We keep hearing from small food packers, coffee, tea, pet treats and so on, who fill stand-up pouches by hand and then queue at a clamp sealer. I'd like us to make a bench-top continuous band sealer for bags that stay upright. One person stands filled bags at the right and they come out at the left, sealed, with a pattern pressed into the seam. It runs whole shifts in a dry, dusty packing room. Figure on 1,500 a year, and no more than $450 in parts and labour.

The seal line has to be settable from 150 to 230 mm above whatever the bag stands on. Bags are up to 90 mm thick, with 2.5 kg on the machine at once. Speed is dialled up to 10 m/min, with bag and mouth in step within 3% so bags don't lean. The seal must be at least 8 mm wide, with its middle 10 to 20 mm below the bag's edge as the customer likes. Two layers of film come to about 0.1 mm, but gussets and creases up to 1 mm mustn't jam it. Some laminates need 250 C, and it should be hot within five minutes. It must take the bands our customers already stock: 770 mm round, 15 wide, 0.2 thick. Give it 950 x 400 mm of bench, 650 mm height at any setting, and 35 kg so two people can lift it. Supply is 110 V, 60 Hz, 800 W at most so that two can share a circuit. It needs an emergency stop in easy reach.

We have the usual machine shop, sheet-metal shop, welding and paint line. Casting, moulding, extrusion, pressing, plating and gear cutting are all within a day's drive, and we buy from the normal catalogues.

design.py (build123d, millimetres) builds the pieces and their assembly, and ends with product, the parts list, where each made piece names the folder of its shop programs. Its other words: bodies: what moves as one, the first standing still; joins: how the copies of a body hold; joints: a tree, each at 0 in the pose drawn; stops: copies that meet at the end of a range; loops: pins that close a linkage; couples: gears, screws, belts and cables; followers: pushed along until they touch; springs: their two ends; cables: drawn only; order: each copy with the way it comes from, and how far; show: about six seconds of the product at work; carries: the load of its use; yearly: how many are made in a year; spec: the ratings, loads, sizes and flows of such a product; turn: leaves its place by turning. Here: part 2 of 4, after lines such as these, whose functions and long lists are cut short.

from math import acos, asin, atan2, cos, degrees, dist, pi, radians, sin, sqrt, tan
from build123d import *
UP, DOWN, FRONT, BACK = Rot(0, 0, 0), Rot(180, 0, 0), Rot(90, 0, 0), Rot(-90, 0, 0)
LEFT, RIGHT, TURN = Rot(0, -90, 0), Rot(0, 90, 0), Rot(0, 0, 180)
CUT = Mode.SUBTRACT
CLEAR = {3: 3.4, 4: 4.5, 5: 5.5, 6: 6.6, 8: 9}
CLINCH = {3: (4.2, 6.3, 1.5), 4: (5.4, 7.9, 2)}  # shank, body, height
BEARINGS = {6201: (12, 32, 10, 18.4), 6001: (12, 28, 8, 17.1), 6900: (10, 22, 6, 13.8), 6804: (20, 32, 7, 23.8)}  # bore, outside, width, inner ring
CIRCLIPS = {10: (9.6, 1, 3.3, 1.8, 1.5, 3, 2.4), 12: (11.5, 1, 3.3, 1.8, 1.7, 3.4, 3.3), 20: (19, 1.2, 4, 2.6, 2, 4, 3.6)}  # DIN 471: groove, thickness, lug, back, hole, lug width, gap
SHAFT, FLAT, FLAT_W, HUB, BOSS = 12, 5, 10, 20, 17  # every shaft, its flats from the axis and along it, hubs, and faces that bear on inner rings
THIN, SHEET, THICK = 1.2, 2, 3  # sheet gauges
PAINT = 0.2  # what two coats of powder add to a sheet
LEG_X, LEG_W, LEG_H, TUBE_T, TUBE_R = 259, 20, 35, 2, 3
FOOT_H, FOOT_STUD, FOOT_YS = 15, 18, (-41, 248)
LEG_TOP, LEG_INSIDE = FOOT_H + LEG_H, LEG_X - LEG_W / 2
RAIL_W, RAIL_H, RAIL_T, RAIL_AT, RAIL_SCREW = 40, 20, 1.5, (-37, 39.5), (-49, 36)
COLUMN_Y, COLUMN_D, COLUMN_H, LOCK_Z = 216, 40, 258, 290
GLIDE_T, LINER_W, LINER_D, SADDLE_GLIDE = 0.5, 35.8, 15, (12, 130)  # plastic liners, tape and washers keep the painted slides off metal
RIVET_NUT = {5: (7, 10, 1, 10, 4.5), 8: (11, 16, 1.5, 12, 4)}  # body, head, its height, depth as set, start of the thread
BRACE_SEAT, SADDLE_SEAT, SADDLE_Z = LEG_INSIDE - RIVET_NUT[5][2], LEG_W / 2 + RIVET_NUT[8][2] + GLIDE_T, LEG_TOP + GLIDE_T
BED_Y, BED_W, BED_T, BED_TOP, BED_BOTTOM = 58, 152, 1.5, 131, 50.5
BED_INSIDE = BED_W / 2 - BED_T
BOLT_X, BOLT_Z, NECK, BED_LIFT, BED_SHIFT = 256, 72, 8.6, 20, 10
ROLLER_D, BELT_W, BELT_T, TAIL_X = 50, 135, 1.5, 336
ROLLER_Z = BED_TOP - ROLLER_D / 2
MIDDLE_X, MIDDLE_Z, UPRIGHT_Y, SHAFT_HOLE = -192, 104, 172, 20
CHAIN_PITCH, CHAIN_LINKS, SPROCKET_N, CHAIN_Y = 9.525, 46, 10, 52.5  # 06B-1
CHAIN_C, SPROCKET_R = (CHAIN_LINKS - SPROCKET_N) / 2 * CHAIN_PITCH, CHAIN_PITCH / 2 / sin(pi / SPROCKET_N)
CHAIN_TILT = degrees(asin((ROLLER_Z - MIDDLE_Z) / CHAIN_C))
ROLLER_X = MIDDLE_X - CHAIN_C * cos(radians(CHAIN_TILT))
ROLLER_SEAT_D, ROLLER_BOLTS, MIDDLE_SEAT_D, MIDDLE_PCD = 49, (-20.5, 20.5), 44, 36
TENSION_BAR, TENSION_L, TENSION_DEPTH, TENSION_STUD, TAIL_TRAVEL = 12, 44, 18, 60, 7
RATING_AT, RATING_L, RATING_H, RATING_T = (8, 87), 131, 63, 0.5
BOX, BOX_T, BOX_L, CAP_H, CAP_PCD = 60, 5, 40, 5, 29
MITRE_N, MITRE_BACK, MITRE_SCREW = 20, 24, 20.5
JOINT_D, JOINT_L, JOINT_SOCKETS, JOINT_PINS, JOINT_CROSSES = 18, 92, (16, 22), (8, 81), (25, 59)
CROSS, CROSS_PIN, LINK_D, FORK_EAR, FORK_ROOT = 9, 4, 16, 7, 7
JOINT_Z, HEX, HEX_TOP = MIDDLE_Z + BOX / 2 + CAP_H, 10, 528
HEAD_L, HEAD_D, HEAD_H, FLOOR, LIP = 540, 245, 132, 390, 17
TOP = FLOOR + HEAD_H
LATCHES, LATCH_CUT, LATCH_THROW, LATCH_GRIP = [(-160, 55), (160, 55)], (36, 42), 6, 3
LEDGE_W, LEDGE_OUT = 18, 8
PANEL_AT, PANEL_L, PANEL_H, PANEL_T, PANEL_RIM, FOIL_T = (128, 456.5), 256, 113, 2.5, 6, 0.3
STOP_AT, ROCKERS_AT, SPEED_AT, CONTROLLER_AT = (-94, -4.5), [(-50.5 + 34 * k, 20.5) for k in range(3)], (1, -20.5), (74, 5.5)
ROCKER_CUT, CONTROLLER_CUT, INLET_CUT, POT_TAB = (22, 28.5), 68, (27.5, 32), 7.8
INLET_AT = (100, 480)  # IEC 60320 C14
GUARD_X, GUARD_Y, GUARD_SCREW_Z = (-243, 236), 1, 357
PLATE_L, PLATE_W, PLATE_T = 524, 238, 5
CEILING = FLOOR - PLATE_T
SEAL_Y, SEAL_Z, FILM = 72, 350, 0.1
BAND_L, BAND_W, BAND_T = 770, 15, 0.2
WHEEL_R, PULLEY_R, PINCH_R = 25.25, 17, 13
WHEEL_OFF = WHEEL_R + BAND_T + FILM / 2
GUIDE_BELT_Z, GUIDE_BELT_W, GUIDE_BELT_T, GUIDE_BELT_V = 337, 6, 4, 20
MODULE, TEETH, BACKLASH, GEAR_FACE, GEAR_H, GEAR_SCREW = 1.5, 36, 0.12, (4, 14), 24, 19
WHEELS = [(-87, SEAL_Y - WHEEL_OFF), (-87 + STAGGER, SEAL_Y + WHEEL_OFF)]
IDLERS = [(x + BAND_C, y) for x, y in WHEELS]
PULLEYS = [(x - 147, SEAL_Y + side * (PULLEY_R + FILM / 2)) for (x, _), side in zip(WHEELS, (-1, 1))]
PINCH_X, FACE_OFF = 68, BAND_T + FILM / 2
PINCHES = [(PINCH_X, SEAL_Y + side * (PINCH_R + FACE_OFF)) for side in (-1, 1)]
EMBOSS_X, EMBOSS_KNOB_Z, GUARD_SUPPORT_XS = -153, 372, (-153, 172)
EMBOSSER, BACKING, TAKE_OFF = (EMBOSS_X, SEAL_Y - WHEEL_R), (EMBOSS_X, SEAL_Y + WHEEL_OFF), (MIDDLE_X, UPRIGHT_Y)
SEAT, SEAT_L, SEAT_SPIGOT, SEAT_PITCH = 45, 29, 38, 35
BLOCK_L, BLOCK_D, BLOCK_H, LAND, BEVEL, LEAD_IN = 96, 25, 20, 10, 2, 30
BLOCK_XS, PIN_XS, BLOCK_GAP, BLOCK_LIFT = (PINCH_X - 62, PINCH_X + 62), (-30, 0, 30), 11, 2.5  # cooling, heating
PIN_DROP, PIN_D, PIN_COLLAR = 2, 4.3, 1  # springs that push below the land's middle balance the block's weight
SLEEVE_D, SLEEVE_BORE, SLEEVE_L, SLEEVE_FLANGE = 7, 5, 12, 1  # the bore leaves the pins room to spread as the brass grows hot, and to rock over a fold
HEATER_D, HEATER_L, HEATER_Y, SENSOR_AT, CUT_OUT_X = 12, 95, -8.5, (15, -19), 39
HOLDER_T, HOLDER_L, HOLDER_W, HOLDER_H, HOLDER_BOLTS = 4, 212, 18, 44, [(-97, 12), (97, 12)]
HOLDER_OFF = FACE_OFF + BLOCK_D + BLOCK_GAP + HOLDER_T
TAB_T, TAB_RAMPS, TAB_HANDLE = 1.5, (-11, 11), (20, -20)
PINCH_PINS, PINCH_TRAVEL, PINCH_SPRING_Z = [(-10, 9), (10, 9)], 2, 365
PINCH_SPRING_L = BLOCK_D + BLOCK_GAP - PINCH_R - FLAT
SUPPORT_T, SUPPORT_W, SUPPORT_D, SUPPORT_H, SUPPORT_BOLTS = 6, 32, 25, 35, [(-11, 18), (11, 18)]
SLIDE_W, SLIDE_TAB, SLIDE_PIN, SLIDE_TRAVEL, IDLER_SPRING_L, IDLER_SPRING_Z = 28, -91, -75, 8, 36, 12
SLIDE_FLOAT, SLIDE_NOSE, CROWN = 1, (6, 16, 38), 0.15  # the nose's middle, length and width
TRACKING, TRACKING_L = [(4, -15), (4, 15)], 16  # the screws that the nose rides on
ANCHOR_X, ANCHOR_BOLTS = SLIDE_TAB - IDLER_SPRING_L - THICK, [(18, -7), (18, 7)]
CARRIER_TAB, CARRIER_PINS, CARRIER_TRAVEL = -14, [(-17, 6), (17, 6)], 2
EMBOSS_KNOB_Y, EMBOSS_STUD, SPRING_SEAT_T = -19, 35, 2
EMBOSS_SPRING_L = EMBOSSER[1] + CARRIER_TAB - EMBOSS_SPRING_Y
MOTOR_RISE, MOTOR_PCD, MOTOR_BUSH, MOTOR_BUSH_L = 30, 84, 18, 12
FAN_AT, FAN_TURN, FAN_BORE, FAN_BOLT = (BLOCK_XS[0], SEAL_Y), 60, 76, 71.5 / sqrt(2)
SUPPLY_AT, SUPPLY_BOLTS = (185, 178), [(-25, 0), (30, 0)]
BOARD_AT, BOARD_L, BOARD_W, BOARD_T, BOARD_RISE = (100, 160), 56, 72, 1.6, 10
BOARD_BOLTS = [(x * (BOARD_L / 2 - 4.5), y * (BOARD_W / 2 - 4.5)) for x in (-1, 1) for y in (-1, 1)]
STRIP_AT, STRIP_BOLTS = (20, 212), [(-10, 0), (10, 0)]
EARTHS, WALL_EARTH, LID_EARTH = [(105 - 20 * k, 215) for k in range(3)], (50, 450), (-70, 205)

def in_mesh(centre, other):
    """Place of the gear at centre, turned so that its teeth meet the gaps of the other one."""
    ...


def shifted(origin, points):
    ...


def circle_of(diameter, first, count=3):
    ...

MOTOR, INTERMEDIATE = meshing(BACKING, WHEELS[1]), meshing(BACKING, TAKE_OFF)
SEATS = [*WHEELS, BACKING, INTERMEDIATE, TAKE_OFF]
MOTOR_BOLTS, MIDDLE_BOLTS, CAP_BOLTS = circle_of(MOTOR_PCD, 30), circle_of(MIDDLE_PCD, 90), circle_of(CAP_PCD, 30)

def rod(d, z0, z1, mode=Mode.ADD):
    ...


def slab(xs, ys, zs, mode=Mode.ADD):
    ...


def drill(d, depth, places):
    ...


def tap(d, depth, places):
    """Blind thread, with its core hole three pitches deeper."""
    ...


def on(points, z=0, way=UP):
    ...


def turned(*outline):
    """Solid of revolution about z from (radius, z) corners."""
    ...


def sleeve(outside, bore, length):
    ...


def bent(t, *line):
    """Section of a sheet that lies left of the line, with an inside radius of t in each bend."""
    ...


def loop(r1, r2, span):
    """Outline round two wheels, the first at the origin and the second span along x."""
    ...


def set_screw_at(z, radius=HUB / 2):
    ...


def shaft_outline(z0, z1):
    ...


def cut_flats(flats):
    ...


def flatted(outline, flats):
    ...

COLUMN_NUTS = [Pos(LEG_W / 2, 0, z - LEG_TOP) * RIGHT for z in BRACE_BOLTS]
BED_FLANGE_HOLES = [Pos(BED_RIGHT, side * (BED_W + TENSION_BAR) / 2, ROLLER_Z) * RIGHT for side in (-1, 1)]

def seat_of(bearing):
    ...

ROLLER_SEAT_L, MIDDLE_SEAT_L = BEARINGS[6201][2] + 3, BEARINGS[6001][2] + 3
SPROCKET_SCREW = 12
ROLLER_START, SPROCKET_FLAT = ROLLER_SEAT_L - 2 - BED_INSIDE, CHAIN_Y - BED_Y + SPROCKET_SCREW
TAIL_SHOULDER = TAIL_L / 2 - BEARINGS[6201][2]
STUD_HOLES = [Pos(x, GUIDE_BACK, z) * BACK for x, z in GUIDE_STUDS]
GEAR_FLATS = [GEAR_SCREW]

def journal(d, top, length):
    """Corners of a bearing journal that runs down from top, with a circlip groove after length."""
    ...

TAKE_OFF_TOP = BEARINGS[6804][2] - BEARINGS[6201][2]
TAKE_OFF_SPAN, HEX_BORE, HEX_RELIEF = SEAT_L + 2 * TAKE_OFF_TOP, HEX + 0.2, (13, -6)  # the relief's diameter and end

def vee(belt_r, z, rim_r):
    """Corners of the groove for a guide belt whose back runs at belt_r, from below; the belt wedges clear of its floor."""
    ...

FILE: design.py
def wheel_on_bearing(bearing, *rim):
    """The bearing is pressed in from below, up to a lip, and is centred on z = 0."""
    (r, w), low, high = seat_of(bearing), rim[0][1], rim[-1][1]
    return turned((r, low + 0.3), (r + 0.3, low), *rim, (r - 2, high), (r - 2, w / 2), (r, w / 2))


def plain_rim(r, half):
    return (r - 0.4, -half), (r, 0.4 - half), (r, half - 0.4), (r - 0.4, half)

def make_idler_wheel():
    """Its crown keeps the band in the middle."""
    half = [(WHEEL_R, 3), (WHEEL_R - CROWN, 9.1), (WHEEL_R - CROWN - 0.4, 9.5)]
    return wheel_on_bearing(6201, *[(r, -z) for r, z in half[::-1]], *half)


def make_embossing_wheel():
    return wheel_on_bearing(6201, *plain_rim(WHEEL_OFF, 6.5))  # the rim is knurled


def make_pinch_roller():
    return wheel_on_bearing(6900, *plain_rim(PINCH_R, 5))


def make_guide_pulley():
    r = PULLEY_R - 0.8
    return wheel_on_bearing(6900, (r - 0.4, -4.5), (r, -4.1), *vee(PULLEY_R, 0, r), (r, 7.5), (r - 0.5, 8))


POST_THREAD = 12


def post(bearing, d, top):
    """Hangs from one M5 screw; its bearing is centred on z = 0."""
    bore, _, w, _ = BEARINGS[bearing]
    stem = journal(bore, w / 2, w)
    with BuildPart() as piece:
        add(turned((0, stem[0][1]), *stem, (d / 2, w / 2), (d / 2, top), (0, top)))
        tap(5, POST_THREAD, [Pos(Z=top)])
    return piece.part


def make_idler_post():
    return post(6201, 16, FLOOR + SLIDE_FLOAT - SEAL_Z)


def make_embossing_post():
    return post(6201, 16, CEILING - THICK - SEAL_Z)


def make_pinch_post():
    return post(6900, 13, CEILING - SEAL_Z)


SPRUNG_FLATS = [PINCH_SPRING_Z - SEAL_Z]


def make_sprung_post():
    """Carries the front pinch roller; the spring bears on its flat."""
    with BuildPart() as piece:
        add(post(6900, SHAFT, CEILING - THICK - SEAL_Z))
        cut_flats(SPRUNG_FLATS)
    return piece.part


def make_pinch_slide():
    with BuildPart() as slide:
        with BuildSketch():
            with Locations((0, 6)):
                RectangleRounded(34, 24, 2)
            Circle(CLEAR[5] / 2, mode=CUT)
            with Locations(*[(x, y + PINCH_TRAVEL / 2) for x, y in PINCH_PINS]):
                SlotOverall(PINCH_TRAVEL + 6, 6.25, rotation=90, mode=CUT)
        extrude(amount=-THICK)
    return slide.part


def make_pulley_post():
    return post(6900, 13, CEILING - GUIDE_BELT_Z)


def upstand(length, face):
    """Angle of 3 mm sheet: its foot runs along +x from the upright's outer face."""
    with BuildPart() as angle:
        with BuildSketch(Plane.XZ):
            add(bent(THICK, (face, 20), (face, 0), (face + length, 0)))
        extrude(amount=SLIDE_W / 2, both=True)
    return angle.part


SLIDE_HOLE_D = 6  # the slide tilts on its spring's rod
SLIDE_HOLE, ANCHOR_THREAD = Pos(SLIDE_TAB, 0, IDLER_SPRING_Z - SLIDE_FLOAT) * LEFT, Pos(THICK, 0, IDLER_SPRING_Z) * RIGHT


def make_idler_slide():
    """The band's pull keeps its nose on two tracking screws, which tilt the idler, and its tail under a shoulder screw."""
    middle, length, width = SLIDE_NOSE
    with BuildPart() as slide:
        add(upstand(middle - SLIDE_TAB, SLIDE_TAB))
        with BuildSketch():
            with Locations((middle, 0)):
                RectangleRounded(length, width, 1)
        extrude(amount=THICK)
        with BuildSketch():
            Circle(CLEAR[5] / 2)
            with Locations((SLIDE_PIN + SLIDE_TRAVEL / 2 - 1, 0)):
                SlotOverall(SLIDE_TRAVEL + 2 + 6, 6.25)  # 2 to spare as the band stretches
        extrude(amount=THICK, mode=CUT)
        drill(SLIDE_HOLE_D, THICK, [SLIDE_HOLE])
    return slide.part


def make_spring_anchor():
    with BuildPart() as anchor:
        add(upstand(25, 0))
        drill(CLEAR[4], THICK, on(ANCHOR_BOLTS, THICK))
        drill(5, THICK, [ANCHOR_THREAD])
    return anchor.part


CARRIER_THREAD = Pos(0, CARRIER_TAB, EMBOSS_KNOB_Z - CEILING) * FRONT


def make_carrier():
    with BuildPart() as carrier:
        with BuildSketch(Plane.YZ):
            add(bent(THICK, (22, 0), (CARRIER_TAB, 0), (CARRIER_TAB, -21)))
        extrude(amount=24, both=True)
        with BuildSketch():
            Circle(CLEAR[5] / 2)
            with Locations(*[(x, y + CARRIER_TRAVEL / 2 - 0.5) for x, y in CARRIER_PINS]):
                SlotOverall(CARRIER_TRAVEL + 1 + 6, 6.25, rotation=90)
        extrude(amount=-THICK, mode=CUT)
        drill(4, THICK, [CARRIER_THREAD])
    return carrier.part


STUD_CUP = (6.2, 4)


def make_spring_seat():
    d, deep = STUD_CUP
    return turned((0, 0), (d / 2, 0), (d / 2, -deep), (6.5, -deep), (6.5, SPRING_SEAT_T), (4, SPRING_SEAT_T), (4, SPRING_SEAT_T + 3.5), (3.5, SPRING_SEAT_T + 4), (0, SPRING_SEAT_T + 4))


def angle_bar(length, w, h, t):
    """Stock angle along x, with its corner on the axis and its legs toward +y and -z."""
    with BuildPart() as bar:
        with BuildSketch(Plane.YZ):
            Polygon((0, 0), (0, -h), (t, -h), (t, -t), (w, -t), (w, 0), align=None)
        extrude(amount=length / 2, both=True)
    return bar.part


SUPPORT_THREADS = {6: [Pos(Z=EMBOSS_KNOB_Z - CEILING) * FRONT], 4: [Pos(Z=GUARD_SCREW_Z - CEILING) * FRONT]}


def make_guard_support():
    with BuildPart() as support:
        add(angle_bar(SUPPORT_W, SUPPORT_D, SUPPORT_H, SUPPORT_T))
        drill(CLEAR[4], SUPPORT_T, on(SUPPORT_BOLTS))
        for d, places in SUPPORT_THREADS.items():
            drill(d, SUPPORT_T, places)
    return support.part


def pin_line(xs):
    return [Pos(x - PINCH_X + dx, 0, SEAL_Z - PIN_DROP - CEILING) * FRONT for x in BLOCK_XS for dx in xs]


HOLDER_SEATS, HOLDER_GUIDES = pin_line(PIN_XS[::2]), pin_line(PIN_XS[1:2])
HOLDER_THREADS = pin_line(TAB_RAMPS) + [Pos(Z=PINCH_SPRING_Z - CEILING) * FRONT]


def holder_bar():
    with BuildPart() as bar:
        add(angle_bar(HOLDER_L, HOLDER_W, HOLDER_H, HOLDER_T))
        drill(CLEAR[4], HOLDER_T, on(HOLDER_BOLTS))
    return bar.part


def make_holder():
    with BuildPart() as holder:
        add(holder_bar())
        drill(SLEEVE_D, HOLDER_T, HOLDER_SEATS)
        drill(SLEEVE_BORE, HOLDER_T, HOLDER_GUIDES)
        drill(4, HOLDER_T, HOLDER_THREADS)
    return holder.part


def make_rear_holder():
    with BuildPart() as holder:
        add(holder_bar())
        drill(CLEAR[4], HOLDER_T, HOLDER_SEATS)
    return holder.part


SLEEVE_START = PIN_COLLAR + BLOCK_LIFT
SLEEVE_END, SPRING_END = SLEEVE_START + SLEEVE_L, BLOCK_GAP - SLEEVE_FLANGE


def make_guide_sleeve():
    """Pressed into the holder; its flange seats a block spring. z = 0 is the block's back."""
    bore, r, tight, flange = SLEEVE_BORE / 2, SLEEVE_D / 2, SLEEVE_D / 2 + 0.02, 5.5
    return turned((bore, SLEEVE_START), (r, SLEEVE_START), (r, SPRING_END), (flange, SPRING_END), (flange, BLOCK_GAP), (tight, BLOCK_GAP), (tight, SLEEVE_END - 0.3), (tight - 0.3, SLEEVE_END), (bore, SLEEVE_END))


BLOCK_SECTION = [(0, -LAND / 2), (0, LAND / 2), (-BEVEL, BLOCK_H / 2), (-BLOCK_D, BLOCK_H / 2), (-BLOCK_D, -BLOCK_H / 2), (-BEVEL, -BLOCK_H / 2)]
BLOCK_THREADS, BLOCK_THREAD = on([(x, -BLOCK_D) for x in PIN_XS], -PIN_DROP, FRONT), 6.2
HEATER_BORE, HEATER_SCREW, SENSOR_THREAD = Pos(BLOCK_L / 2, HEATER_Y) * RIGHT, Pos(0, HEATER_Y, -BLOCK_H / 2) * DOWN, Pos(*SENSOR_AT, BLOCK_H / 2)
EARTH_THREAD, CUT_OUT_THREAD, TOP_THREAD = Pos(-SENSOR_AT[0], SENSOR_AT[1], BLOCK_H / 2), Pos(CUT_OUT_X, SENSOR_AT[1], BLOCK_H / 2), 10
AIR_D, AIR_HOLES = 10, on([(14 * k - 35, -9) for k in range(6)], BLOCK_H / 2)


def sealing_block():
    """Its land faces +y; both ends lead the band in."""
    half = BLOCK_L / 2
    with BuildPart() as block:
        with BuildSketch(Plane.YZ):
            Polygon(*BLOCK_SECTION, align=None)
        extrude(amount=half, both=True)
        with BuildSketch():
            Polygon((half - BEVEL / tan(radians(LEAD_IN)), 0), (half, -BEVEL), (half, 0), align=None)
            mirror(about=Plane.YZ)
        extrude(amount=BLOCK_H, both=True, mode=CUT)
        tap(4, BLOCK_THREAD, BLOCK_THREADS)
    return block.part

def make_heating_block():
    with BuildPart() as block:
        add(sealing_block())
        drill(HEATER_D, BLOCK_L, [HEATER_BORE])
        drill(4, BLOCK_H / 2, [HEATER_SCREW])
        tap(6, TOP_THREAD, [SENSOR_THREAD, CUT_OUT_THREAD])
        tap(4, TOP_THREAD, [EARTH_THREAD])
    return block.part


def make_cooling_block():
    with BuildPart() as block:
        add(sealing_block())
        drill(AIR_D, BLOCK_H, AIR_HOLES)
    return block.part


PIN_STEM = SLEEVE_END - 1.2
PIN_THREADS = [(-5, -1.2), (SLEEVE_END, SLEEVE_END + 5.8)]
PIN_SLOT = (0.6, 1.2)  # width and depth, as on an ISO 2342 M4 headless screw


def make_guide_pin():
    """Screws into a front block by its slot, which also holds it while the gap nuts are locked; the collar stops its lift, the stem slides in a sleeve."""
    ((tip, inner), (outer, end)), (wide, deep) = PIN_THREADS, PIN_SLOT
    with BuildPart() as pin:
        add(turned((0, tip), (1.6, tip), (2, tip + 0.4), (2, inner), (1.5, inner), (1.5, 0), (3.5, 0), (3.5, PIN_COLLAR), (PIN_D / 2, PIN_COLLAR), (PIN_D / 2, PIN_STEM - 0.4),
                   (2, PIN_STEM), (1.5, PIN_STEM), (1.5, outer), (2, outer), (2, end - 0.4), (1.6, end), (0, end)))
        slab((-wide / 2, wide / 2), (-PIN_D, PIN_D), (end - deep, end), CUT)
    return pin.part


def make_lift_tab():
    """A quarter turn runs its two wings up on dome heads and holds the block open."""
    with BuildPart() as wing:
        with BuildSketch(Plane.XZ.offset(-6)):
            add(bent(TAB_T, (0, 0), (5, 0), (5 + 6 * cos(radians(30)), 6 * sin(radians(30)))))
        extrude(amount=-10)
    with BuildPart() as tab:
        flat = 5 - 2 * TAB_T * tan(radians(15))
        slab((-flat, flat), (-16, 16), (0, TAB_T))
        with PolarLocations(0, 2):
            add(wing.part)
        with BuildSketch():
            SlotArc(Edge.make_line((0, -12), TAB_HANDLE), 8)  # reaches below the band
            Polygon((-13, 3.8), (-3.5, 3.8), (-3.5, 32), (-13, 32), align=None)  # stops on a dome head when shut, on a gap nut when open
        extrude(amount=TAB_T)
        drill(4.3, TAB_T, [Pos(Z=TAB_T)])
    return tab.part


SPRINGS = {"block": (1, 10, 3.5, 13.5, SPRING_END), "idler": (1.1, 10, 17, 61, IDLER_SPRING_L),
           "pinch": (1, 7.5, 8, 23, PINCH_SPRING_L), "embossing": (1.4, 12, 3.5, 18, EMBOSS_SPRING_L)}  # wire, outside, coils, free, fitted


def coil(wire, outside, _coils, _free, fitted):
    return sleeve(outside, outside - 2 * wire, fitted)


def make_block_spring():
    return coil(*SPRINGS["block"])


def make_idler_spring():
    return coil(*SPRINGS["idler"])


def make_pinch_spring():
    return coil(*SPRINGS["pinch"])


def make_embossing_spring():
    return coil(*SPRINGS["embossing"])


def make_speed_board():
    with BuildPart() as board:
        with BuildSketch():
            Rectangle(BOARD_L, BOARD_W)
            with Locations(*BOARD_BOLTS):
                Circle(3.2 / 2, mode=CUT)
        extrude(amount=BOARD_T)
    return board.part


# Standard parts

SCREWS = {"ISO7045": {3: (5.6, 2.4), 4: (8, 3.1), 5: (9.5, 3.7)}, "ISO4762": {4: (7, 4), 5: (8.5, 5)}, "ISO7380": {4: (7.6, 2.2), 5: (9.5, 2.75)}, "TAPPING": {3.5: (6.6, 2.9)}}  # head, height


def hexagon(flats, z0, z1, mode=Mode.ADD, turn=0):
    extrude(Face(Wire.make_polygon([(x, y, z0) for x, y in circle_of(flats / cos(pi / 6), turn, 6)])), z1 - z0, (0, 0, 1), mode=mode)


def screw(kind, d, length):
    head, high = SCREWS[kind][d]
    rim, crown = {"ISO4762": (0.9, 0.9), "ISO7380": (0.2, 0.4)}.get(kind, (0.5, 0.6))
    with BuildPart() as piece:
        add(turned((0, -length), (0.38 * d, -length), (d / 2, 0.12 * d - length), (d / 2, 0), (head / 2, 0), (head / 2, rim * high), (crown * head / 2, high), (0, high)))
        if kind in ("ISO4762", "ISO7380"):
            hexagon(0.6 * d, high / 2, high, CUT)
        else:
            with PolarLocations(0, 2, 0, 180):
                slab((-d / 2, d / 2), (-0.4, 0.4), (high / 2, high), CUT)
    return piece.part


def set_screw(d, length):
    with BuildPart() as piece:
        add(turned((0, -length), (0.38 * d, -length), (d / 2, 0.12 * d - length), (d / 2, 0), (0, 0)))
        hexagon(d / 2, -d / 2, 0, CUT)
    return piece.part


def hex_nut(d, flats, high):
    with BuildPart() as nut:
        hexagon(flats, 0, high)
        rod(d, 0, high, CUT)
    return nut.part


def clinch_nut(d):
    shank, body, high = CLINCH[d]
    return turned((d / 2, -0.9), (shank / 2, -0.9), (shank / 2, 0), (body / 2, 0), (body / 2, high), (d / 2, high))


def make_lock_nut():
    with BuildPart() as nut:
        add(hex_nut(4, 7, 3.2))
        add(turned((2, 3.2), (3.3, 3.2), (2.8, 5), (2, 5)))
    return nut.part


def rivet_nut(d):
    """As set."""
    body, head, high, depth, start = RIVET_NUT[d]
    r, bulge = body / 2, body / 2 + 1.2
    return turned((d / 2, -depth), (r, -depth), (r, -TUBE_T - 1), (bulge, -TUBE_T - 1), (bulge, -TUBE_T), (r, -TUBE_T), (r, 0), (head / 2, 0), (head / 2, high), (d / 2 + 0.3, high), (d / 2 + 0.3, -start), (d / 2, -start))


def flush_stud(length):
    return turned((0, 0), (2, 0), (2, length - 0.5), (1.55, length), (0, length))


def make_knurled_nut():
    return turned((2, 0), (4, 0), (4, 5.2), (8, 5.2), (8, 9.2), (2, 9.2))


def make_tracking_screw():
    with BuildPart() as piece:
        add(turned((0, -TRACKING_L), (1.55, -TRACKING_L), (2, 0.5 - TRACKING_L), (2, 0), (0, 0)))
        hexagon(7, 0, 2.8)
    return piece.part


def rings(bearing):
    bore, outside, width, inner = BEARINGS[bearing]
    return [turned((free, 0), (seat + step, 0), (seat, 0.3), (seat, width - 0.3), (seat + step, width), (free, width))
            for seat, step, free in ((bore / 2, 0.3, inner / 2), (outside / 2, -0.3, inner / 2 + 0.25))]


def circlip(d):
    groove, t, lug, back, hole, wide, gap = CIRCLIPS[d]
    inner, across, hanging = groove / 2, (gap + wide) / 2, (Align.CENTER, Align.MAX)
    with BuildPart() as clip:
        with BuildSketch() as ring:
            with Locations((0, 0.2 * back)):
                Circle(inner + 0.8 * back)
            with Locations((-across, -0.6 * inner), (across, -0.6 * inner)):
                Rectangle(wide, inner + lug, align=hanging)
            Circle(inner + lug, mode=Mode.INTERSECT)
            Circle(inner, mode=CUT)
            Rectangle(gap, inner + 2 * lug, align=hanging, mode=CUT)
            fillet(ring.vertices(), 0.15 * back)
            with Locations(*[(x, -sqrt((inner + lug - hole) ** 2 - across**2)) for x in (-across, across)]):
                Circle(hole / 2, mode=CUT)
        extrude(amount=t)
    return clip.part


def make_spring_pin():
    with BuildPart() as pin:
        add(turned((0.9, 0), (0.9, -16), (1.2, -16), (1.5, -15.4), (1.5, -0.6), (1.2, 0)))
        slab((-0.18, 0.18), (-3, 0), (-16, 0), CUT)
    return pin.part


def make_panel_screw():
    return turned((0, -6), (1.5, -6), (1.5, -1.86), (3.36, 0), (1, 0), (1, -1), (0, -1))


def shoulder_screw(shoulder):
    with BuildPart() as piece:
        add(turned((0, -4.5), (2.5, -4.5), (2.5, 0), (3, 0), (3, shoulder), (5.5, shoulder), (5.5, shoulder + 2.8), (0, shoulder + 2.8)))
        hexagon(3, shoulder + 0.8, shoulder + 2.8, CUT)
    return piece.part


def make_rivet():
    grip = BED_T + RATING_T
    head = [(2.6, 0), (2, 1.2), (0, 1.8)]
    return turned(*[(r, -grip - z) for r, z in head[::-1]], (1.5, -grip), (1.5, 0), *head)


def make_carriage_bolt():
    with BuildPart() as bolt:
        add(turned((0, -160), (4, -160), (4, 0), (10, 0), (10, 1), (6, 3.7), (0, 4.5)))
        slab((-4, 4), (-4, 4), (-5, 0))
    return bolt.part


def make_standoff():
    with BuildPart() as standoff:
        hexagon(5.5, 0, BOARD_RISE, turn=30)
        add(turned((0, 0), (2.8, 0), (3.25, 0.45), (3.25, BOARD_RISE - 0.45), (2.8, BOARD_RISE), (0, BOARD_RISE)), mode=Mode.INTERSECT)
        add(turned((0, -6), (1.2, -6), (1.5, -5.7), (1.5, -0.75), (1.175, -0.75), (1.175, 0), (0, 0)))
        rod(3, BOARD_RISE - 6, BOARD_RISE, CUT)
    return standoff.part


def make_foot():
    return turned((0, -FOOT_H), (8.4, -FOOT_H), (10, 0), (3, 0), (3, FOOT_STUD), (0, FOOT_STUD))


def make_saddle_glide():
    with BuildPart() as glide:
        with BuildSketch():
            Rectangle(*SADDLE_GLIDE)
        extrude(amount=GLIDE_T)
    return glide.part


def make_box_plug():
    inside = BOX / 2 - BOX_T + 0.02
    with BuildPart() as plug:
        slab((-BOX / 2, BOX / 2), (-BOX / 2, BOX / 2), (0, 2.5))
        chamfer(plug.edges().group_by(Axis.Z)[-1], 1)
        slab((-inside, inside), (-inside, inside), (-5, 0))
        slab((1.5 - inside, inside - 1.5), (1.5 - inside, inside - 1.5), (-5, 0), CUT)
    return plug.part


KNOB_H, KNOB_CAP = 25, 18


def lobed_knob(d, lobes, neck, high, scoop):
    with BuildPart() as knob:
        with BuildSketch(Plane.XY.offset(neck)) as star:
            Circle(d / 2)
            with PolarLocations(d / 2 + 0.6 * scoop, lobes, 45):
                Circle(scoop, mode=CUT)
            fillet(star.vertices(), 3)
        extrude(amount=high - neck)
        add(turned((0, 0), (d / 2 + 1, 0), (d / 2 + 1, high - 4), (d / 2 - 6, high), (0, high)), mode=Mode.INTERSECT)
        rod(0.45 * d, 0, neck)
    return knob.part


def star_knob(d, stud=0):
    with BuildPart() as knob:
        add(lobed_knob(42, 7, 11, KNOB_H, 6))
        rod(KNOB_CAP, KNOB_H - 1, KNOB_H, CUT)
        if stud:
            rod(d, -stud, 0)
        else:
            rod(d, 0, 14, CUT)
    return knob.part


def make_knob_cap():
    return turned((0, KNOB_H - 1), (KNOB_CAP / 2, KNOB_H - 1), (KNOB_CAP / 2, KNOB_H), (KNOB_CAP / 2 - 2, KNOB_H + 0.7), (0, KNOB_H + 1))


def make_cross_knob():
    with BuildPart() as knob:
        add(lobed_knob(36, 4, 3, 12, 11))
        rod(6, -25, 0)
    return knob.part


def make_tension_screw():
    with BuildPart() as knob:
        add(turned((0, -TENSION_STUD), (2.5, -TENSION_STUD), (2.5, 0), (5, 0), (5, 4), (11, 4), (11, 12), (10, 13), (0, 13)))
        with PolarLocations(11.4, 12):
            rod(2.4, 4, 13, CUT)
    return knob.part


def make_sprocket():
    with BuildPart() as sprocket:
        with BuildSketch():
            Circle(17)
            with PolarLocations(SPROCKET_R, SPROCKET_N, 90):
                SlotCenterPoint((2, 0), (0, 0), 6.5, mode=CUT)
        extrude(amount=2.65, both=True)
        rod(HUB, 0, 17)
        rod(SHAFT, -3, 17, CUT)
        drill(4, HUB / 2, [set_screw_at(SPROCKET_SCREW)])
    return sprocket.part


def make_chain():
    """Side plates drawn as two bands"""
    run = (CHAIN_LINKS - SPROCKET_N) // 2
    half = [(k * CHAIN_PITCH, SPROCKET_R) for k in range(run)] + shifted((CHAIN_C, 0), circle_of(2 * SPROCKET_R, 90, SPROCKET_N)[:SPROCKET_N // 2:-1] + [(0, SPROCKET_R)])
    with BuildPart() as chain:
        with BuildSketch(Plane.XY.offset(2.9), Plane.XY.offset(-5.4)):
            add(loop(SPROCKET_R + 4.1, SPROCKET_R + 4.1, CHAIN_C))
            add(loop(SPROCKET_R - 4.1, SPROCKET_R - 4.1, CHAIN_C), mode=CUT)
        extrude(amount=2.5)
        with Locations(*half, *[(CHAIN_C - x, -y) for x, y in half]):
            rod(6.35, -2.9, 2.9)
    return chain.part


def make_mitre_gear():
    """Its apex is the origin; the teeth stand a quarter pitch off the set screw, so that two mesh."""
    r, toe = MODULE * MITRE_N / 2, 0.72
    flank = [(1.35, -2.1), (1, 0), (0.35, 1.5)]
    heel = [Vector(r + h / sqrt(2), side * w, r - h / sqrt(2)) for side in (1, -1) for w, h in flank[::side]]
    tooth = Solid.make_loft([Wire.make_polygon([p * f for p in heel]) for f in (toe, 1)])
    root = (r - 1.9 / sqrt(2), r + 1.9 / sqrt(2))
    with BuildPart() as gear:
        add(turned((SHAFT / 2, toe * root[1]), (toe * root[0], toe * root[1]), root, (root[0] - 1, root[1] + 1), (HUB / 2, root[1] + 1), (HUB / 2, MITRE_BACK), (SHAFT / 2, MITRE_BACK)))
        with PolarLocations(0, MITRE_N, 90 / MITRE_N):
            add(tooth)
        drill(4, HUB / 2, [set_screw_at(MITRE_SCREW)])
    return gear.part


JOINT_HOLES = [Pos(JOINT_D / 2, 0, JOINT_PINS[0]) * RIGHT, Pos(0, JOINT_D / 2, JOINT_PINS[1]) * BACK]


def fork(d, length):
    """Its two ears stand on the x axis and take a cross at the origin; its shank runs down."""
    tip = FORK_EAR / 2 + 0.5
    with BuildPart() as piece:
        rod(d, -length, tip)
        slab((-CROSS / 2 - 0.05, CROSS / 2 + 0.05), (-d, d), (-FORK_ROOT, tip), CUT)
        for side in (-1, 1):
            slab((-d, d), (side * FORK_EAR / 2, side * d), (-FORK_ROOT, tip), CUT)
        drill(CROSS_PIN + 0.1, d, [Pos(d / 2) * RIGHT])
    return piece.part


def make_lower_yoke():
    with BuildPart() as lower:
        add(Pos(Z=JOINT_CROSSES[0]) * fork(JOINT_D, JOINT_CROSSES[0]))
        drill(3, JOINT_D, JOINT_HOLES[:1])
        rod(SHAFT, 0, JOINT_SOCKETS[0], CUT)
    return lower.part


def make_upper_yoke():
    with BuildPart() as upper:
        add(Pos(Z=JOINT_CROSSES[1]) * DOWN * fork(JOINT_D, JOINT_L - JOINT_CROSSES[1]))
        drill(3, JOINT_D, JOINT_HOLES[1:])
        hexagon(HEX_BORE, JOINT_L - JOINT_SOCKETS[1], JOINT_L, CUT)
    return upper.part


def make_joint_link():
    low, high = JOINT_CROSSES
    with BuildPart() as link:
        with Locations(Pos(Z=low) * DOWN, Pos(Z=high)):
            add(Rot(Z=90) * fork(LINK_D, FORK_ROOT + 3))
        rod(LINK_D - 2, low + FORK_ROOT, high - FORK_ROOT)
    return link.part


def make_joint_cross():
    with BuildPart() as cross:
        Box(CROSS, CROSS, CROSS - 2)
        for way, d in ((RIGHT, JOINT_D), (BACK, LINK_D)):
            with Locations(way):
                Cylinder(CROSS_PIN / 2, d - 1)
    return cross.part


def flat_belt(r, t, width, span):
    with BuildPart() as belt:
        with BuildSketch():
            add(loop(r + t, r + t, span))
            add(loop(r, r, span), mode=CUT)
        extrude(amount=width / 2, both=True)
    return belt.part


def make_guide_belt():
    back = loop(WHEEL_R + BAND_T, PULLEY_R, dist(WHEELS[0], PULLEYS[0]))
    with BuildPart() as belt:
        extrude(back, GUIDE_BELT_W / 2, (0, 0, 1))
        extrude(loop(WHEEL_R + BAND_T - GUIDE_BELT_T, PULLEY_R - GUIDE_BELT_T, dist(WHEELS[0], PULLEYS[0])), GUIDE_BELT_W, both=True, mode=CUT)
        extrude(-(Pos(Z=GUIDE_BELT_W / 2) * back).face(), GUIDE_BELT_T * tan(radians(GUIDE_BELT_V)), taper=90 - GUIDE_BELT_V, mode=CUT)
        mirror(about=Plane.XY)
    return belt.part


def snap_barbs(half, behind, width):
    """Two wedges that spring out behind a panel's cut-out."""
    for s in (-1, 1):
        extrude(Face(Wire.make_polygon([(s * (half - 0.5), 0, -behind - 0.05), (s * (half + 0.5), 0, -behind - 0.05), (s * (half - 0.5), 0, -behind - 4)])), width / 2, both=True)


def make_latch_body():
    w, h = LATCH_CUT[0] / 2 - 0.2, LATCH_CUT[1] / 2 - 0.7
    with BuildPart() as body:
        with BuildSketch() as flange:
            with Locations((0, 1)):
                Rectangle(45, 54)
            fillet(flange.vertices().group_by(Axis.Y)[-1], 14)
            fillet(flange.vertices().group_by(Axis.Y)[0], 4)
        extrude(amount=2, taper=30)
        slab((-w, w), (-h, h), (-7, 0))
        snap_barbs(LATCH_CUT[0] / 2, THIN + PAINT, 10)
        with BuildSketch(Plane.XY.offset(2)) as well:
            Rectangle(30, 35)
            fillet(well.vertices().group_by(Axis.Y)[-1], 9)
        extrude(amount=-7.1, mode=CUT)
        slab((-8.1, 8.1), (-h, 0), (-5.1, 0.1 - LATCH_GRIP), CUT)
    return body.part


def make_latch_bolt():
    with BuildPart() as bolt:
        slab((-14.8, 14.8), (-17.5, 3), (-5, 1.5))
        with Locations((0, 24)):
            rod(50, -LATCH_GRIP, 1.5, CUT)
        slab((-6, 6), (0, 17.5 - LATCH_THROW), (-5, -LATCH_GRIP))
        slab((-8, 8), (LIP + LEDGE_OUT - LATCH_THROW + 1 - LATCHES[0][1], 0), (-5, -LATCH_GRIP))
    return bolt.part


# Electric parts

PANEL_GRIP = PANEL_T + FOIL_T
ROCKER_TABS = [(x, y, -20) for y in (-5, 5) for x in (-5, 5)]  # live and neutral in, live and neutral out


def make_rocker_housing():
    w, h = ROCKER_CUT[0] / 2 - 0.15, ROCKER_CUT[1] / 2 - 0.15
    with BuildPart() as housing:
        with BuildSketch():
            RectangleRounded(25, 31, 1)
        extrude(amount=2.2)
        slab((-w, w), (-h, h), (-28, 0))
        snap_barbs(ROCKER_CUT[0] / 2, PANEL_GRIP, 10)
        slab((-9.15, 9.15), (-12.2, 12.2), (-5, 2.2), CUT)
        drill(1.3, 20.4, [Pos(10.2, 0, 1.1) * RIGHT])
        with Locations(*ROCKER_TABS):
            slab((-3.5, 3.5), (-1.7, 1.7), (-8, 0), CUT)  # the tabs are shrouded
    return housing.part


def make_rocker():
    with BuildPart() as rocker:
        with BuildSketch(Plane.YZ):
            Polygon((-11.6, -1), (11.4, -1), (11.2, 6), (0, 2.6), (-11.6, 2.4), align=None)
        extrude(amount=9, both=True)
        with Locations(Pos(Z=1.1) * RIGHT):
            rod(1.2, -10.1, 10.1)
    return rocker.part


def make_stop_body():
    return turned((0, -13), (11, -13), (11, 0), (14.75, 0), (14.75, 10), (13.75, 11), (9.15, 11), (9.15, 5), (0, 5))


def make_stop_head():
    with BuildPart() as head:
        rod(40, 20, 34)
        fillet(head.edges().sort_by(Axis.Z)[-1], 5)
        rod(18, 10, 20)
        with BuildSketch(Plane.XY.offset(34)):  # it is released by a twist
            for a in (0, 120, 240):
                SlotArc(CenterArc((0, 0), 11, a, 75), 1.5)
        extrude(amount=-0.5, mode=CUT)
    return head.part


STOP_TERMINALS = [(0, y, -37) for y in (-14, 14)]


def make_stop_contacts():
    with BuildPart() as contacts:
        slab((-14.75, 14.75), (-14.75, 14.75), (-19, -13))
        slab((-5, 5), (-19, 19), (-45, -19))
        with Locations(*STOP_TERMINALS):
            rod(5.5, -8, 0, CUT)
    return contacts.part


POT_LUGS = [(x, -16.5, -3.55) for x in (-5, 0, 5)]


def make_potentiometer_body():
    with BuildPart() as body:
        add(turned((0, -8.5), (7.7, -8.5), (8.25, -7.95), (8.25, 0), (3.5, 0), (3.5, 6.7), (3.2, 7), (3.06, 7), (3.06, -1.5), (0, -1.5)))
        slab((-7, 7), (-12.5, 0), (-3.3, -1.9))
        with Locations(*POT_LUGS):
            slab((-1.1, 1.1), (-1, 16.5), (-0.25, 0.25))
            rod(1.2, -0.5, 0.5, CUT)
        with Locations((POT_TAB, 0, 0.5)):
            Box(0.9, 2.4, 2)
    return body.part


def make_potentiometer_shaft():
    with BuildPart() as shaft:
        add(turned((0, -1.4), (3, -1.4), (3, 19.5), (2.5, 20), (0, 20)))
        slab((-3, 3), (1.5, 3), (10, 20), CUT)
    return shaft.part


def make_potentiometer_nut():
    with BuildPart() as nut:
        rod(11.6, 2, 2.5)  # its washer
        hexagon(10, 2.5, 4.5)
        rod(7.06, 2, 4.5, CUT)
    return nut.part


def fluted_knob(skirt, d, z0, z1):
    with BuildPart() as knob:
        add(turned((0, z0), (skirt / 2, z0), (skirt / 2, z0 + 3.5), (d / 2, z0 + 6), (d / 2, z1 - 1), (d / 2 - 1, z1), (0, z1)))
        with PolarLocations(d / 2 + 0.3, 18):
            rod(1.8, z0 + 6, z1, CUT)
    return knob.part


def make_speed_knob():
    with BuildPart() as knob:
        add(fluted_knob(25, 19, PANEL_GRIP + 0.5, 23))
        rod(13, 0, 7.5, CUT)
        add(make_potentiometer_shaft(), mode=CUT)
    return knob.part


BEZEL, DIAL_Y, METER = 10, -15, ((-29, 29), (11, 29))

CONTROLLER_TERMINALS = [(x, y, -76) for y in (20, -20) for x in (-21, -7, 7, 21)]  # live, neutral, relay in, relay out; thermocouple


def make_controller_case():
    body = CONTROLLER_CUT / 2 - 0.3
    with BuildPart() as case:
        with BuildSketch():
            RectangleRounded(74, 76, 4)
        extrude(amount=BEZEL, taper=6)
        slab((-body, body), (-body, body), (-84, 0))
        slab(*METER, (BEZEL - 5, BEZEL), CUT)
        drill(6.1, BEZEL, [Pos(0, DIAL_Y, BEZEL)])
        with Locations(*CONTROLLER_TERMINALS):
            rod(6, -8, 0, CUT)
    return case.part


LAMPS = [(x, -28) for x in (-27, 27)]


def make_controller_face():
    with BuildPart() as face:
        slab((-32.5, 32.5), (-33.5, 33.5), (BEZEL, BEZEL + 0.5))
        slab(*METER, (BEZEL, BEZEL + 0.5), CUT)
        drill(7, 1, [Pos(0, DIAL_Y, BEZEL + 0.5)])
        with Locations((0, DIAL_Y)):
            with PolarLocations(18.5, 13, -45, 270, endpoint=True):
                slab((-1.5, 1.5), (-0.3, 0.3), (BEZEL + 0.25, BEZEL + 0.5), CUT)
    return face.part


def make_controller_meter():
    with BuildPart() as meter:
        with BuildSketch(Plane.XZ.offset(-METER[1][1] + 1)):
            with BuildLine():
                ThreePointArc((-28, BEZEL - 4), (0, BEZEL - 0.5), (28, BEZEL - 4))
                Polyline((28, BEZEL - 4), (28, BEZEL - 5), (-28, BEZEL - 5), (-28, BEZEL - 4))
            make_face()
        extrude(amount=16)
        with GridLocations(4, 0, 13, 1):
            slab((-0.25, 0.25), (14, 20), (BEZEL - 4, BEZEL), CUT)
    return meter.part


def make_controller_dial():
    with BuildPart() as dial:
        add(fluted_knob(32, 24, BEZEL + 1, BEZEL + 17))
        rod(6, 0.1, BEZEL + 1)
        slab((-0.4, 0.4), (12.5, 16), (BEZEL + 4, BEZEL + 8), CUT)
    return dial.part


def make_controller_clamp():
    body = CONTROLLER_CUT / 2 - 0.3
    with BuildPart() as clamp:
        slab((-body - 2, body + 2), (-body - 2, body + 2), (-PANEL_GRIP - 12, -PANEL_GRIP))
        slab((-body, body), (-body, body), (-20, 0), CUT)
    return clamp.part


INLET_TABS = [(-7, 3, -22), (7, 3, -22), (0, 7, -22)]  # live, neutral, earth


def make_inlet():
    w, h = INLET_CUT[0] - 0.4, INLET_CUT[1] - 0.4
    with BuildPart() as inlet:
        with BuildSketch():
            RectangleRounded(31, 36, 2)
        extrude(amount=3)
        with BuildSketch():
            RectangleRounded(w, h, 2)
        extrude(amount=-30)
        snap_barbs(INLET_CUT[0] / 2, THIN + PAINT, 8)
        with BuildSketch(Plane.XY.offset(3)):
            Polygon((-12.3, -3.3), (12.3, -3.3), (12.3, 8.3), (7.3, 13.3), (-7.3, 13.3), (-12.3, 8.3), align=None)
        extrude(amount=-16.5, mode=CUT)
        slab((-12, 12), (-14, -6), (2, 3), CUT)  # fuse drawer
        with Locations(*INLET_TABS):
            slab((-0.8, 0.8), (-2, 2), (0, 23))
            rod(5, -8, 0, CUT)
    return inlet.part


HEATER_LEADS, SENSOR_LEADS, CUT_OUT_TABS = [(x, 0, HEATER_L + 4) for x in (-2.4, 2.4)], [(x, 0, 16) for x in (-1, 1)], [(x, 0, 11) for x in (-4, 4)]


def make_heater():
    with BuildPart() as heater:
        rod(HEATER_D - 0.04, 0, HEATER_L)
        with Locations(*HEATER_LEADS):
            rod(2, -4, 0)
    return heater.part


def make_thermocouple():
    with BuildPart() as sensor:
        rod(6, -8, 0)
        hexagon(10, 0, 4)
        rod(5, 4, 16)
    return sensor.part


def make_cut_out():
    with BuildPart() as switch:
        rod(6, -6, 0)
        hexagon(15, 0, 3)
        rod(14.5, 3, 19)
        rod(3, 19, 22)  # reset button
        with Locations(*CUT_OUT_TABS):
            rod(4, 0, 8, CUT)
    return switch.part


FAN_H, FAN_LEADS = 25, [(x, -40, 22) for x in (26, 29)]


def make_fan_frame():
    with BuildPart() as frame:
        with BuildSketch():
            RectangleRounded(80, 80, 5)
            Circle(FAN_BORE / 2, mode=CUT)
            with PolarLocations(FAN_BOLT, 4, 45):
                Circle(4.3 / 2, mode=CUT)
        extrude(amount=FAN_H)
        with PolarLocations(0, 3):
            slab((0, FAN_BORE / 2 + 1), (-2, 2), (0, 3))
        rod(40, 0, 3)
        rod(6, 3, 18)
    return frame.part


def make_fan_rotor():
    with BuildPart() as rotor:
        with PolarLocations(27, 5):
            with Locations(Pos(Z=14) * Rot(X=35)):
                Box(15, 24, 1.5)
        rod(45, 4, FAN_H - 1)
        rod(6.1, 4, 18.1, CUT)
    return rotor.part


WORM, MOTOR_END = (28, 26), 170  # the worm's axis, beside and above the mounting face
MOTOR_TAGS = [(MOTOR_END + 6, WORM[0] + y, WORM[1]) for y in (-20, 20)]


def make_gear_motor():
    with BuildPart() as motor:
        rod(68, 0, 50)
        with PolarLocations(0, 3, 30):
            slab((0, MOTOR_PCD / 2 + 7), (-7, 7), (0, 8))
        with Locations(Pos(0, *WORM) * RIGHT):
            rod(34, -42, 52)
            rod(70, 52, MOTOR_END)
        with Locations(*MOTOR_TAGS):
            slab((-6, 0), (-3.15, 3.15), (-0.4, 0.4))
        drill(5, 8, on(MOTOR_BOLTS, 8))
        rod(SHAFT + 0.1, 0, 30.1, CUT)
    return motor.part


def make_motor_shaft():
    return flatted(shaft_outline(-MOTOR_BUSH_L, MOTOR_RISE + 30), GEAR_FLATS)


def make_motor_bush():
    """Centres the motor's shaft, and so its gear, in the plate."""
    bore, r = SHAFT / 2 + 0.02, MOTOR_BUSH / 2 + 0.015
    return turned((bore, 0), (r - 0.4, 0), (r, 0.4), (r, MOTOR_BUSH_L - 0.4), (r - 0.4, MOTOR_BUSH_L), (bore, MOTOR_BUSH_L))


SUPPLY_TERMINALS = [(-42, 9.5 * k - 19, 12) for k in range(5)]  # plus, minus, earth, neutral, live


def make_power_supply():
    with BuildPart() as supply:
        slab((-49.5, 49.5), (-48.5, 48.5), (0, 30))
        slab((-49.5, -35), (-26, 26), (20, 30), CUT)
        with Locations(*SUPPLY_TERMINALS):
            rod(6, 0, 8, CUT)
        drill(3, 3, on(SUPPLY_BOLTS, 0, DOWN))
    return supply.part


STRIP_POLES = [-15, -5, 5, 15]  # live, neutral, and the two sides of the heaters


def make_terminal_strip():
    with BuildPart() as strip:
        slab((-19.5, 19.5), (-10, 10), (0, 6))
        with Locations(*[(x, y) for x in STRIP_POLES for y in (-6, 6)]):
            rod(7, 6, 15)
            rod(5, 7, 15, CUT)
        drill(3.2, 6, on(STRIP_BOLTS, 6))
    return strip.part


def grommet(hole):
    r = hole / 2
    return turned((r - 2, -2), (r, -2), (r + 1, 0), (r, 0), (r, PLATE_T), (r + 2, PLATE_T), (r + 2, PLATE_T + 2), (r - 2, PLATE_T + 2))


def make_cable_tie():
    """As drawn tight round the leads."""
    with BuildPart() as tie:
        add(sleeve(6.8, 4.8, 2.5))
        slab((2.8, 7), (-2.2, 2.2), (0, 4.4))
    return tie.part


def make_label():
    with BuildPart() as label:
        slab((-47, 47), (-15, 15), (0, 0.1))
    return label.part


# Places

SIDES = [Pos(-LEG_X), Pos(LEG_X) * TURN]  # each has its outer face toward -x
COLUMNS, SADDLES = ([Pos(Y=y) * side for side in SIDES] for y in (COLUMN_Y, BED_Y))
COLUMN_LOCKS = [p * Pos(-LEG_W / 2, 0, LOCK_Z) * LEFT for p in COLUMNS]
CLAMP_NUTS = [p * Pos(Z=-TUBE_T - SHEET - 2 * GLIDE_T) for p in COLUMN_LOCKS]
LEG_NUTS, SADDLE_LOCKS = ([p * Pos(-x, 0, FOOT_H + LEG_H / 2) * LEFT for p in SADDLES] for x in (LEG_W / 2, SADDLE_SEAT + SHEET))
RAIL_ENDS = [Pos(0, *RAIL_SCREW) * side * LEFT for side in SIDES]
FEET, RIVET_NUTS = [Pos(x, y, FOOT_H) for x in (-LEG_X, LEG_X) for y in FOOT_YS], [p * Pos(Z=LEG_TOP) * nut for p in COLUMNS for nut in COLUMN_NUTS]
OUTSIDE = [Pos(Y=BED_Y - BED_W / 2) * FRONT, Pos(Y=BED_Y + BED_W / 2) * BACK]
INSIDE = [Pos(Y=BED_Y - BED_INSIDE) * BACK * TURN, Pos(Y=BED_Y + BED_INSIDE) * FRONT]
BED_KNOBS = [Pos(x, 0, BOLT_Z) * OUTSIDE[0] for x in (-BOLT_X, BOLT_X)]
ROLLER_SEATS, MIDDLE_SEATS = ([Pos(x, 0, z) * p for p in INSIDE] for x, z in ((ROLLER_X, ROLLER_Z), (MIDDLE_X, MIDDLE_Z)))
ROLLER_WASHERS = [Pos(ROLLER_X + x, 0, ROLLER_Z) * p for p in OUTSIDE for x in ROLLER_BOLTS]
BOX_WASHERS = [MIDDLE_SEATS[1] * p for p in on(MIDDLE_BOLTS, MIDDLE_SEAT_L)]
ROLLER, MIDDLE = (Pos(x, BED_Y, z) * Rot(Y=CHAIN_TILT) * BACK for x, z in ((ROLLER_X, ROLLER_Z), (MIDDLE_X, MIDDLE_Z)))
ROLLERS = [ROLLER * way * Pos(Z=ROLLER_START) for way in (UP, DOWN)]
SPROCKETS = [p * Pos(Z=CHAIN_Y - BED_Y) for p in (ROLLER, MIDDLE)]
TAIL = Pos(TAIL_X, BED_Y, ROLLER_Z) * BACK
TENSIONERS = [Pos(TAIL_X, 0, ROLLER_Z) * p for p in OUTSIDE]
CROSS_KNOBS, TENSION_SCREWS = [p * Pos(Z=TENSION_BAR) for p in TENSIONERS], [Pos(Y=BED_Y) * p for p in BED_FLANGE_HOLES]
BEVEL_BOX, UPRIGHT = Pos(MIDDLE_X, BED_Y + BED_W / 2, MIDDLE_Z), Pos(*TAKE_OFF, MIDDLE_Z)
MITRES = [UPRIGHT, Pos(*TAKE_OFF, MIDDLE_Z) * Rot(Y=CHAIN_TILT) * FRONT]
UNIVERSAL = UPRIGHT * Pos(Z=JOINT_Z - MIDDLE_Z)
RATING = Pos(RATING_AT[0], 0, RATING_AT[1]) * OUTSIDE[0]

TAKE_OFF_GEAR = UPRIGHT * Pos(Z=FLOOR - MIDDLE_Z)
MIDDLE_GEAR = in_mesh(INTERMEDIATE, TAKE_OFF_GEAR)
BACKING_GEAR = in_mesh(BACKING, MIDDLE_GEAR)
MOTOR_GEAR = in_mesh(MOTOR, BACKING_GEAR)
REAR_GEAR = in_mesh(WHEELS[1], MOTOR_GEAR)
GEARS = [in_mesh(WHEELS[0], REAR_GEAR), REAR_GEAR, BACKING_GEAR, MIDDLE_GEAR, MOTOR_GEAR]
DRIVEN = [p * Pos(Z=SEAL_Z - FLOOR) for p in GEARS[:3]]
SEAT_BEARINGS = [Pos(*p, FLOOR - z) for p in SEATS[:4] for z in (BEARINGS[6201][2], SEAT_L)]
TAKE_OFF_BEARINGS = [Pos(*TAKE_OFF, FLOOR + z) for z in (-BEARINGS[6201][2], TAKE_OFF_TOP - TAKE_OFF_SPAN)]
WHEEL_BEARINGS = on([*IDLERS, EMBOSSER], SEAL_Z - BEARINGS[6201][2] / 2)
SMALL_BEARINGS = on(PINCHES, SEAL_Z - BEARINGS[6900][2] / 2) + on(PULLEYS, GUIDE_BELT_Z - BEARINGS[6900][2] / 2)
CONVEYOR_BEARINGS = [p * Pos(Z=1) for p in ROLLER_SEATS] + [TAIL * way * Pos(Z=TAIL_SHOULDER) for way in (DOWN, UP)]
ACROSS = [Pos(Y=SEAL_Y), Pos(Y=SEAL_Y) * TURN]  # the front and the rear side of the seal
COOLERS, HEATERS = ([Pos(x, 0, SEAL_Z) * side * Pos(Y=-FACE_OFF) for side in ACROSS] for x in BLOCK_XS)
CARTRIDGES = [Pos(BLOCK_XS[1] + BLOCK_L / 2 - HEATER_L, SEAL_Y + side * (FACE_OFF - HEATER_Y), SEAL_Z) * RIGHT for side in (-1, 1)]
PINS, POSTS = ([block[k] * p for block in (COOLERS, HEATERS) for p in BLOCK_THREADS] for k in (0, 1))
OUTER_PINS, MIDDLE_PINS, HOLDER_FACE = [PINS[k] for k in (0, 2, 3, 5)], [PINS[1], PINS[4]], Pos(Z=BLOCK_GAP + HOLDER_T)
REAR_POSTS = [POSTS[k] for k in (0, 2, 3, 5)]
ANCHORS = [Pos(x + ANCHOR_X, y, FLOOR) for x, y in IDLERS]
PINCH_SPRING = Pos(PINCH_X, SEAL_Y - HOLDER_OFF + HOLDER_T, PINCH_SPRING_Z) * BACK
EMBOSS_KNOB = Pos(EMBOSS_X, EMBOSS_KNOB_Y, EMBOSS_KNOB_Z) * FRONT
EMBOSS_WASHER = Pos(EMBOSS_X, GUARD_Y, EMBOSS_KNOB_Z) * FRONT
EMBOSS_NUT, GUIDE_NUTS = EMBOSS_WASHER * Pos(Z=1.6), [p * Pos(Z=THICK) for p in STUD_HOLES]
GUARD_WASHERS = [Pos(x, GUARD_Y, GUARD_SCREW_Z) * FRONT for x in GUARD_SUPPORT_XS]
END_WALLS = [Pos(-HEAD_L / 2, HEAD_D / 2, FLOOR) * Rot(Z=-90), Pos(HEAD_L / 2, HEAD_D / 2, TOP) * Rot(Z=-90) * DOWN]
PANEL = Pos(PANEL_AT[0], 0, PANEL_AT[1]) * FRONT
ROCKERS = [PANEL * p for p in on(ROCKERS_AT, PANEL_GRIP)]
LEGEND_T = 0.5
STOP, POT, CONTROLLER = PANEL * Pos(*STOP_AT, PANEL_GRIP + LEGEND_T), PANEL * Pos(*SPEED_AT), PANEL * Pos(*CONTROLLER_AT, PANEL_GRIP)
INLET = Pos(INLET_AT[0], HEAD_D, INLET_AT[1]) * TURN * FRONT
FAN, GEAR_MOTOR = Pos(*FAN_AT, FLOOR) * Rot(Z=FAN_TURN), Pos(*MOTOR, FLOOR + MOTOR_RISE)
BOARD, SUPPLY, STRIP = Pos(*BOARD_AT, FLOOR + BOARD_RISE), Pos(*SUPPLY_AT, FLOOR), Pos(*STRIP_AT, FLOOR)
SHEET_STUDS = [Pos(WALL_EARTH[0], HEAD_D, WALL_EARTH[1]) * FRONT, Pos(*LID_EARTH, TOP) * DOWN]
EARTH_SEATS = on(EARTHS, FLOOR) + [p * Pos(Z=THIN) for p in SHEET_STUDS]
SERRATED_T = 0.9
EARTH_STACKS = [p * Pos(Z=z) for z in (0, SERRATED_T + 3.2) for p in EARTH_SEATS]  # the first nut locks the stud, the second the lugs
BOARD_PLUGS, POLE_PITCH = {"J1": (18, 14, 2), "J2": (-18, 2, 2), "J3": (18, -20, 3)}, 5.08  # supply, motor, potentiometer: the foremost pole, and their number

if __name__ == "__main__":
    pan_3x8, pan_4x8, button_5x12, grub, washer = screw("ISO7045", 3, 8), screw("ISO7045", 4, 8), screw("ISO7380", 5, 12), set_screw(4, 5), sleeve(9, 4.3, 0.8)
    serrated = sleeve(8, 4.3, SERRATED_T)
    pan_4x6, pan_4x10, pan_4x16, nut_4, thin_nut = screw("ISO7045", 4, 6), screw("ISO7045", 4, 10), screw("ISO7045", 4, 16), hex_nut(4, 7, 3.2), hex_nut(4, 7, 2)
    inner, outer = ({size: rings(size)[k] for size in BEARINGS} for k in (0, 1))
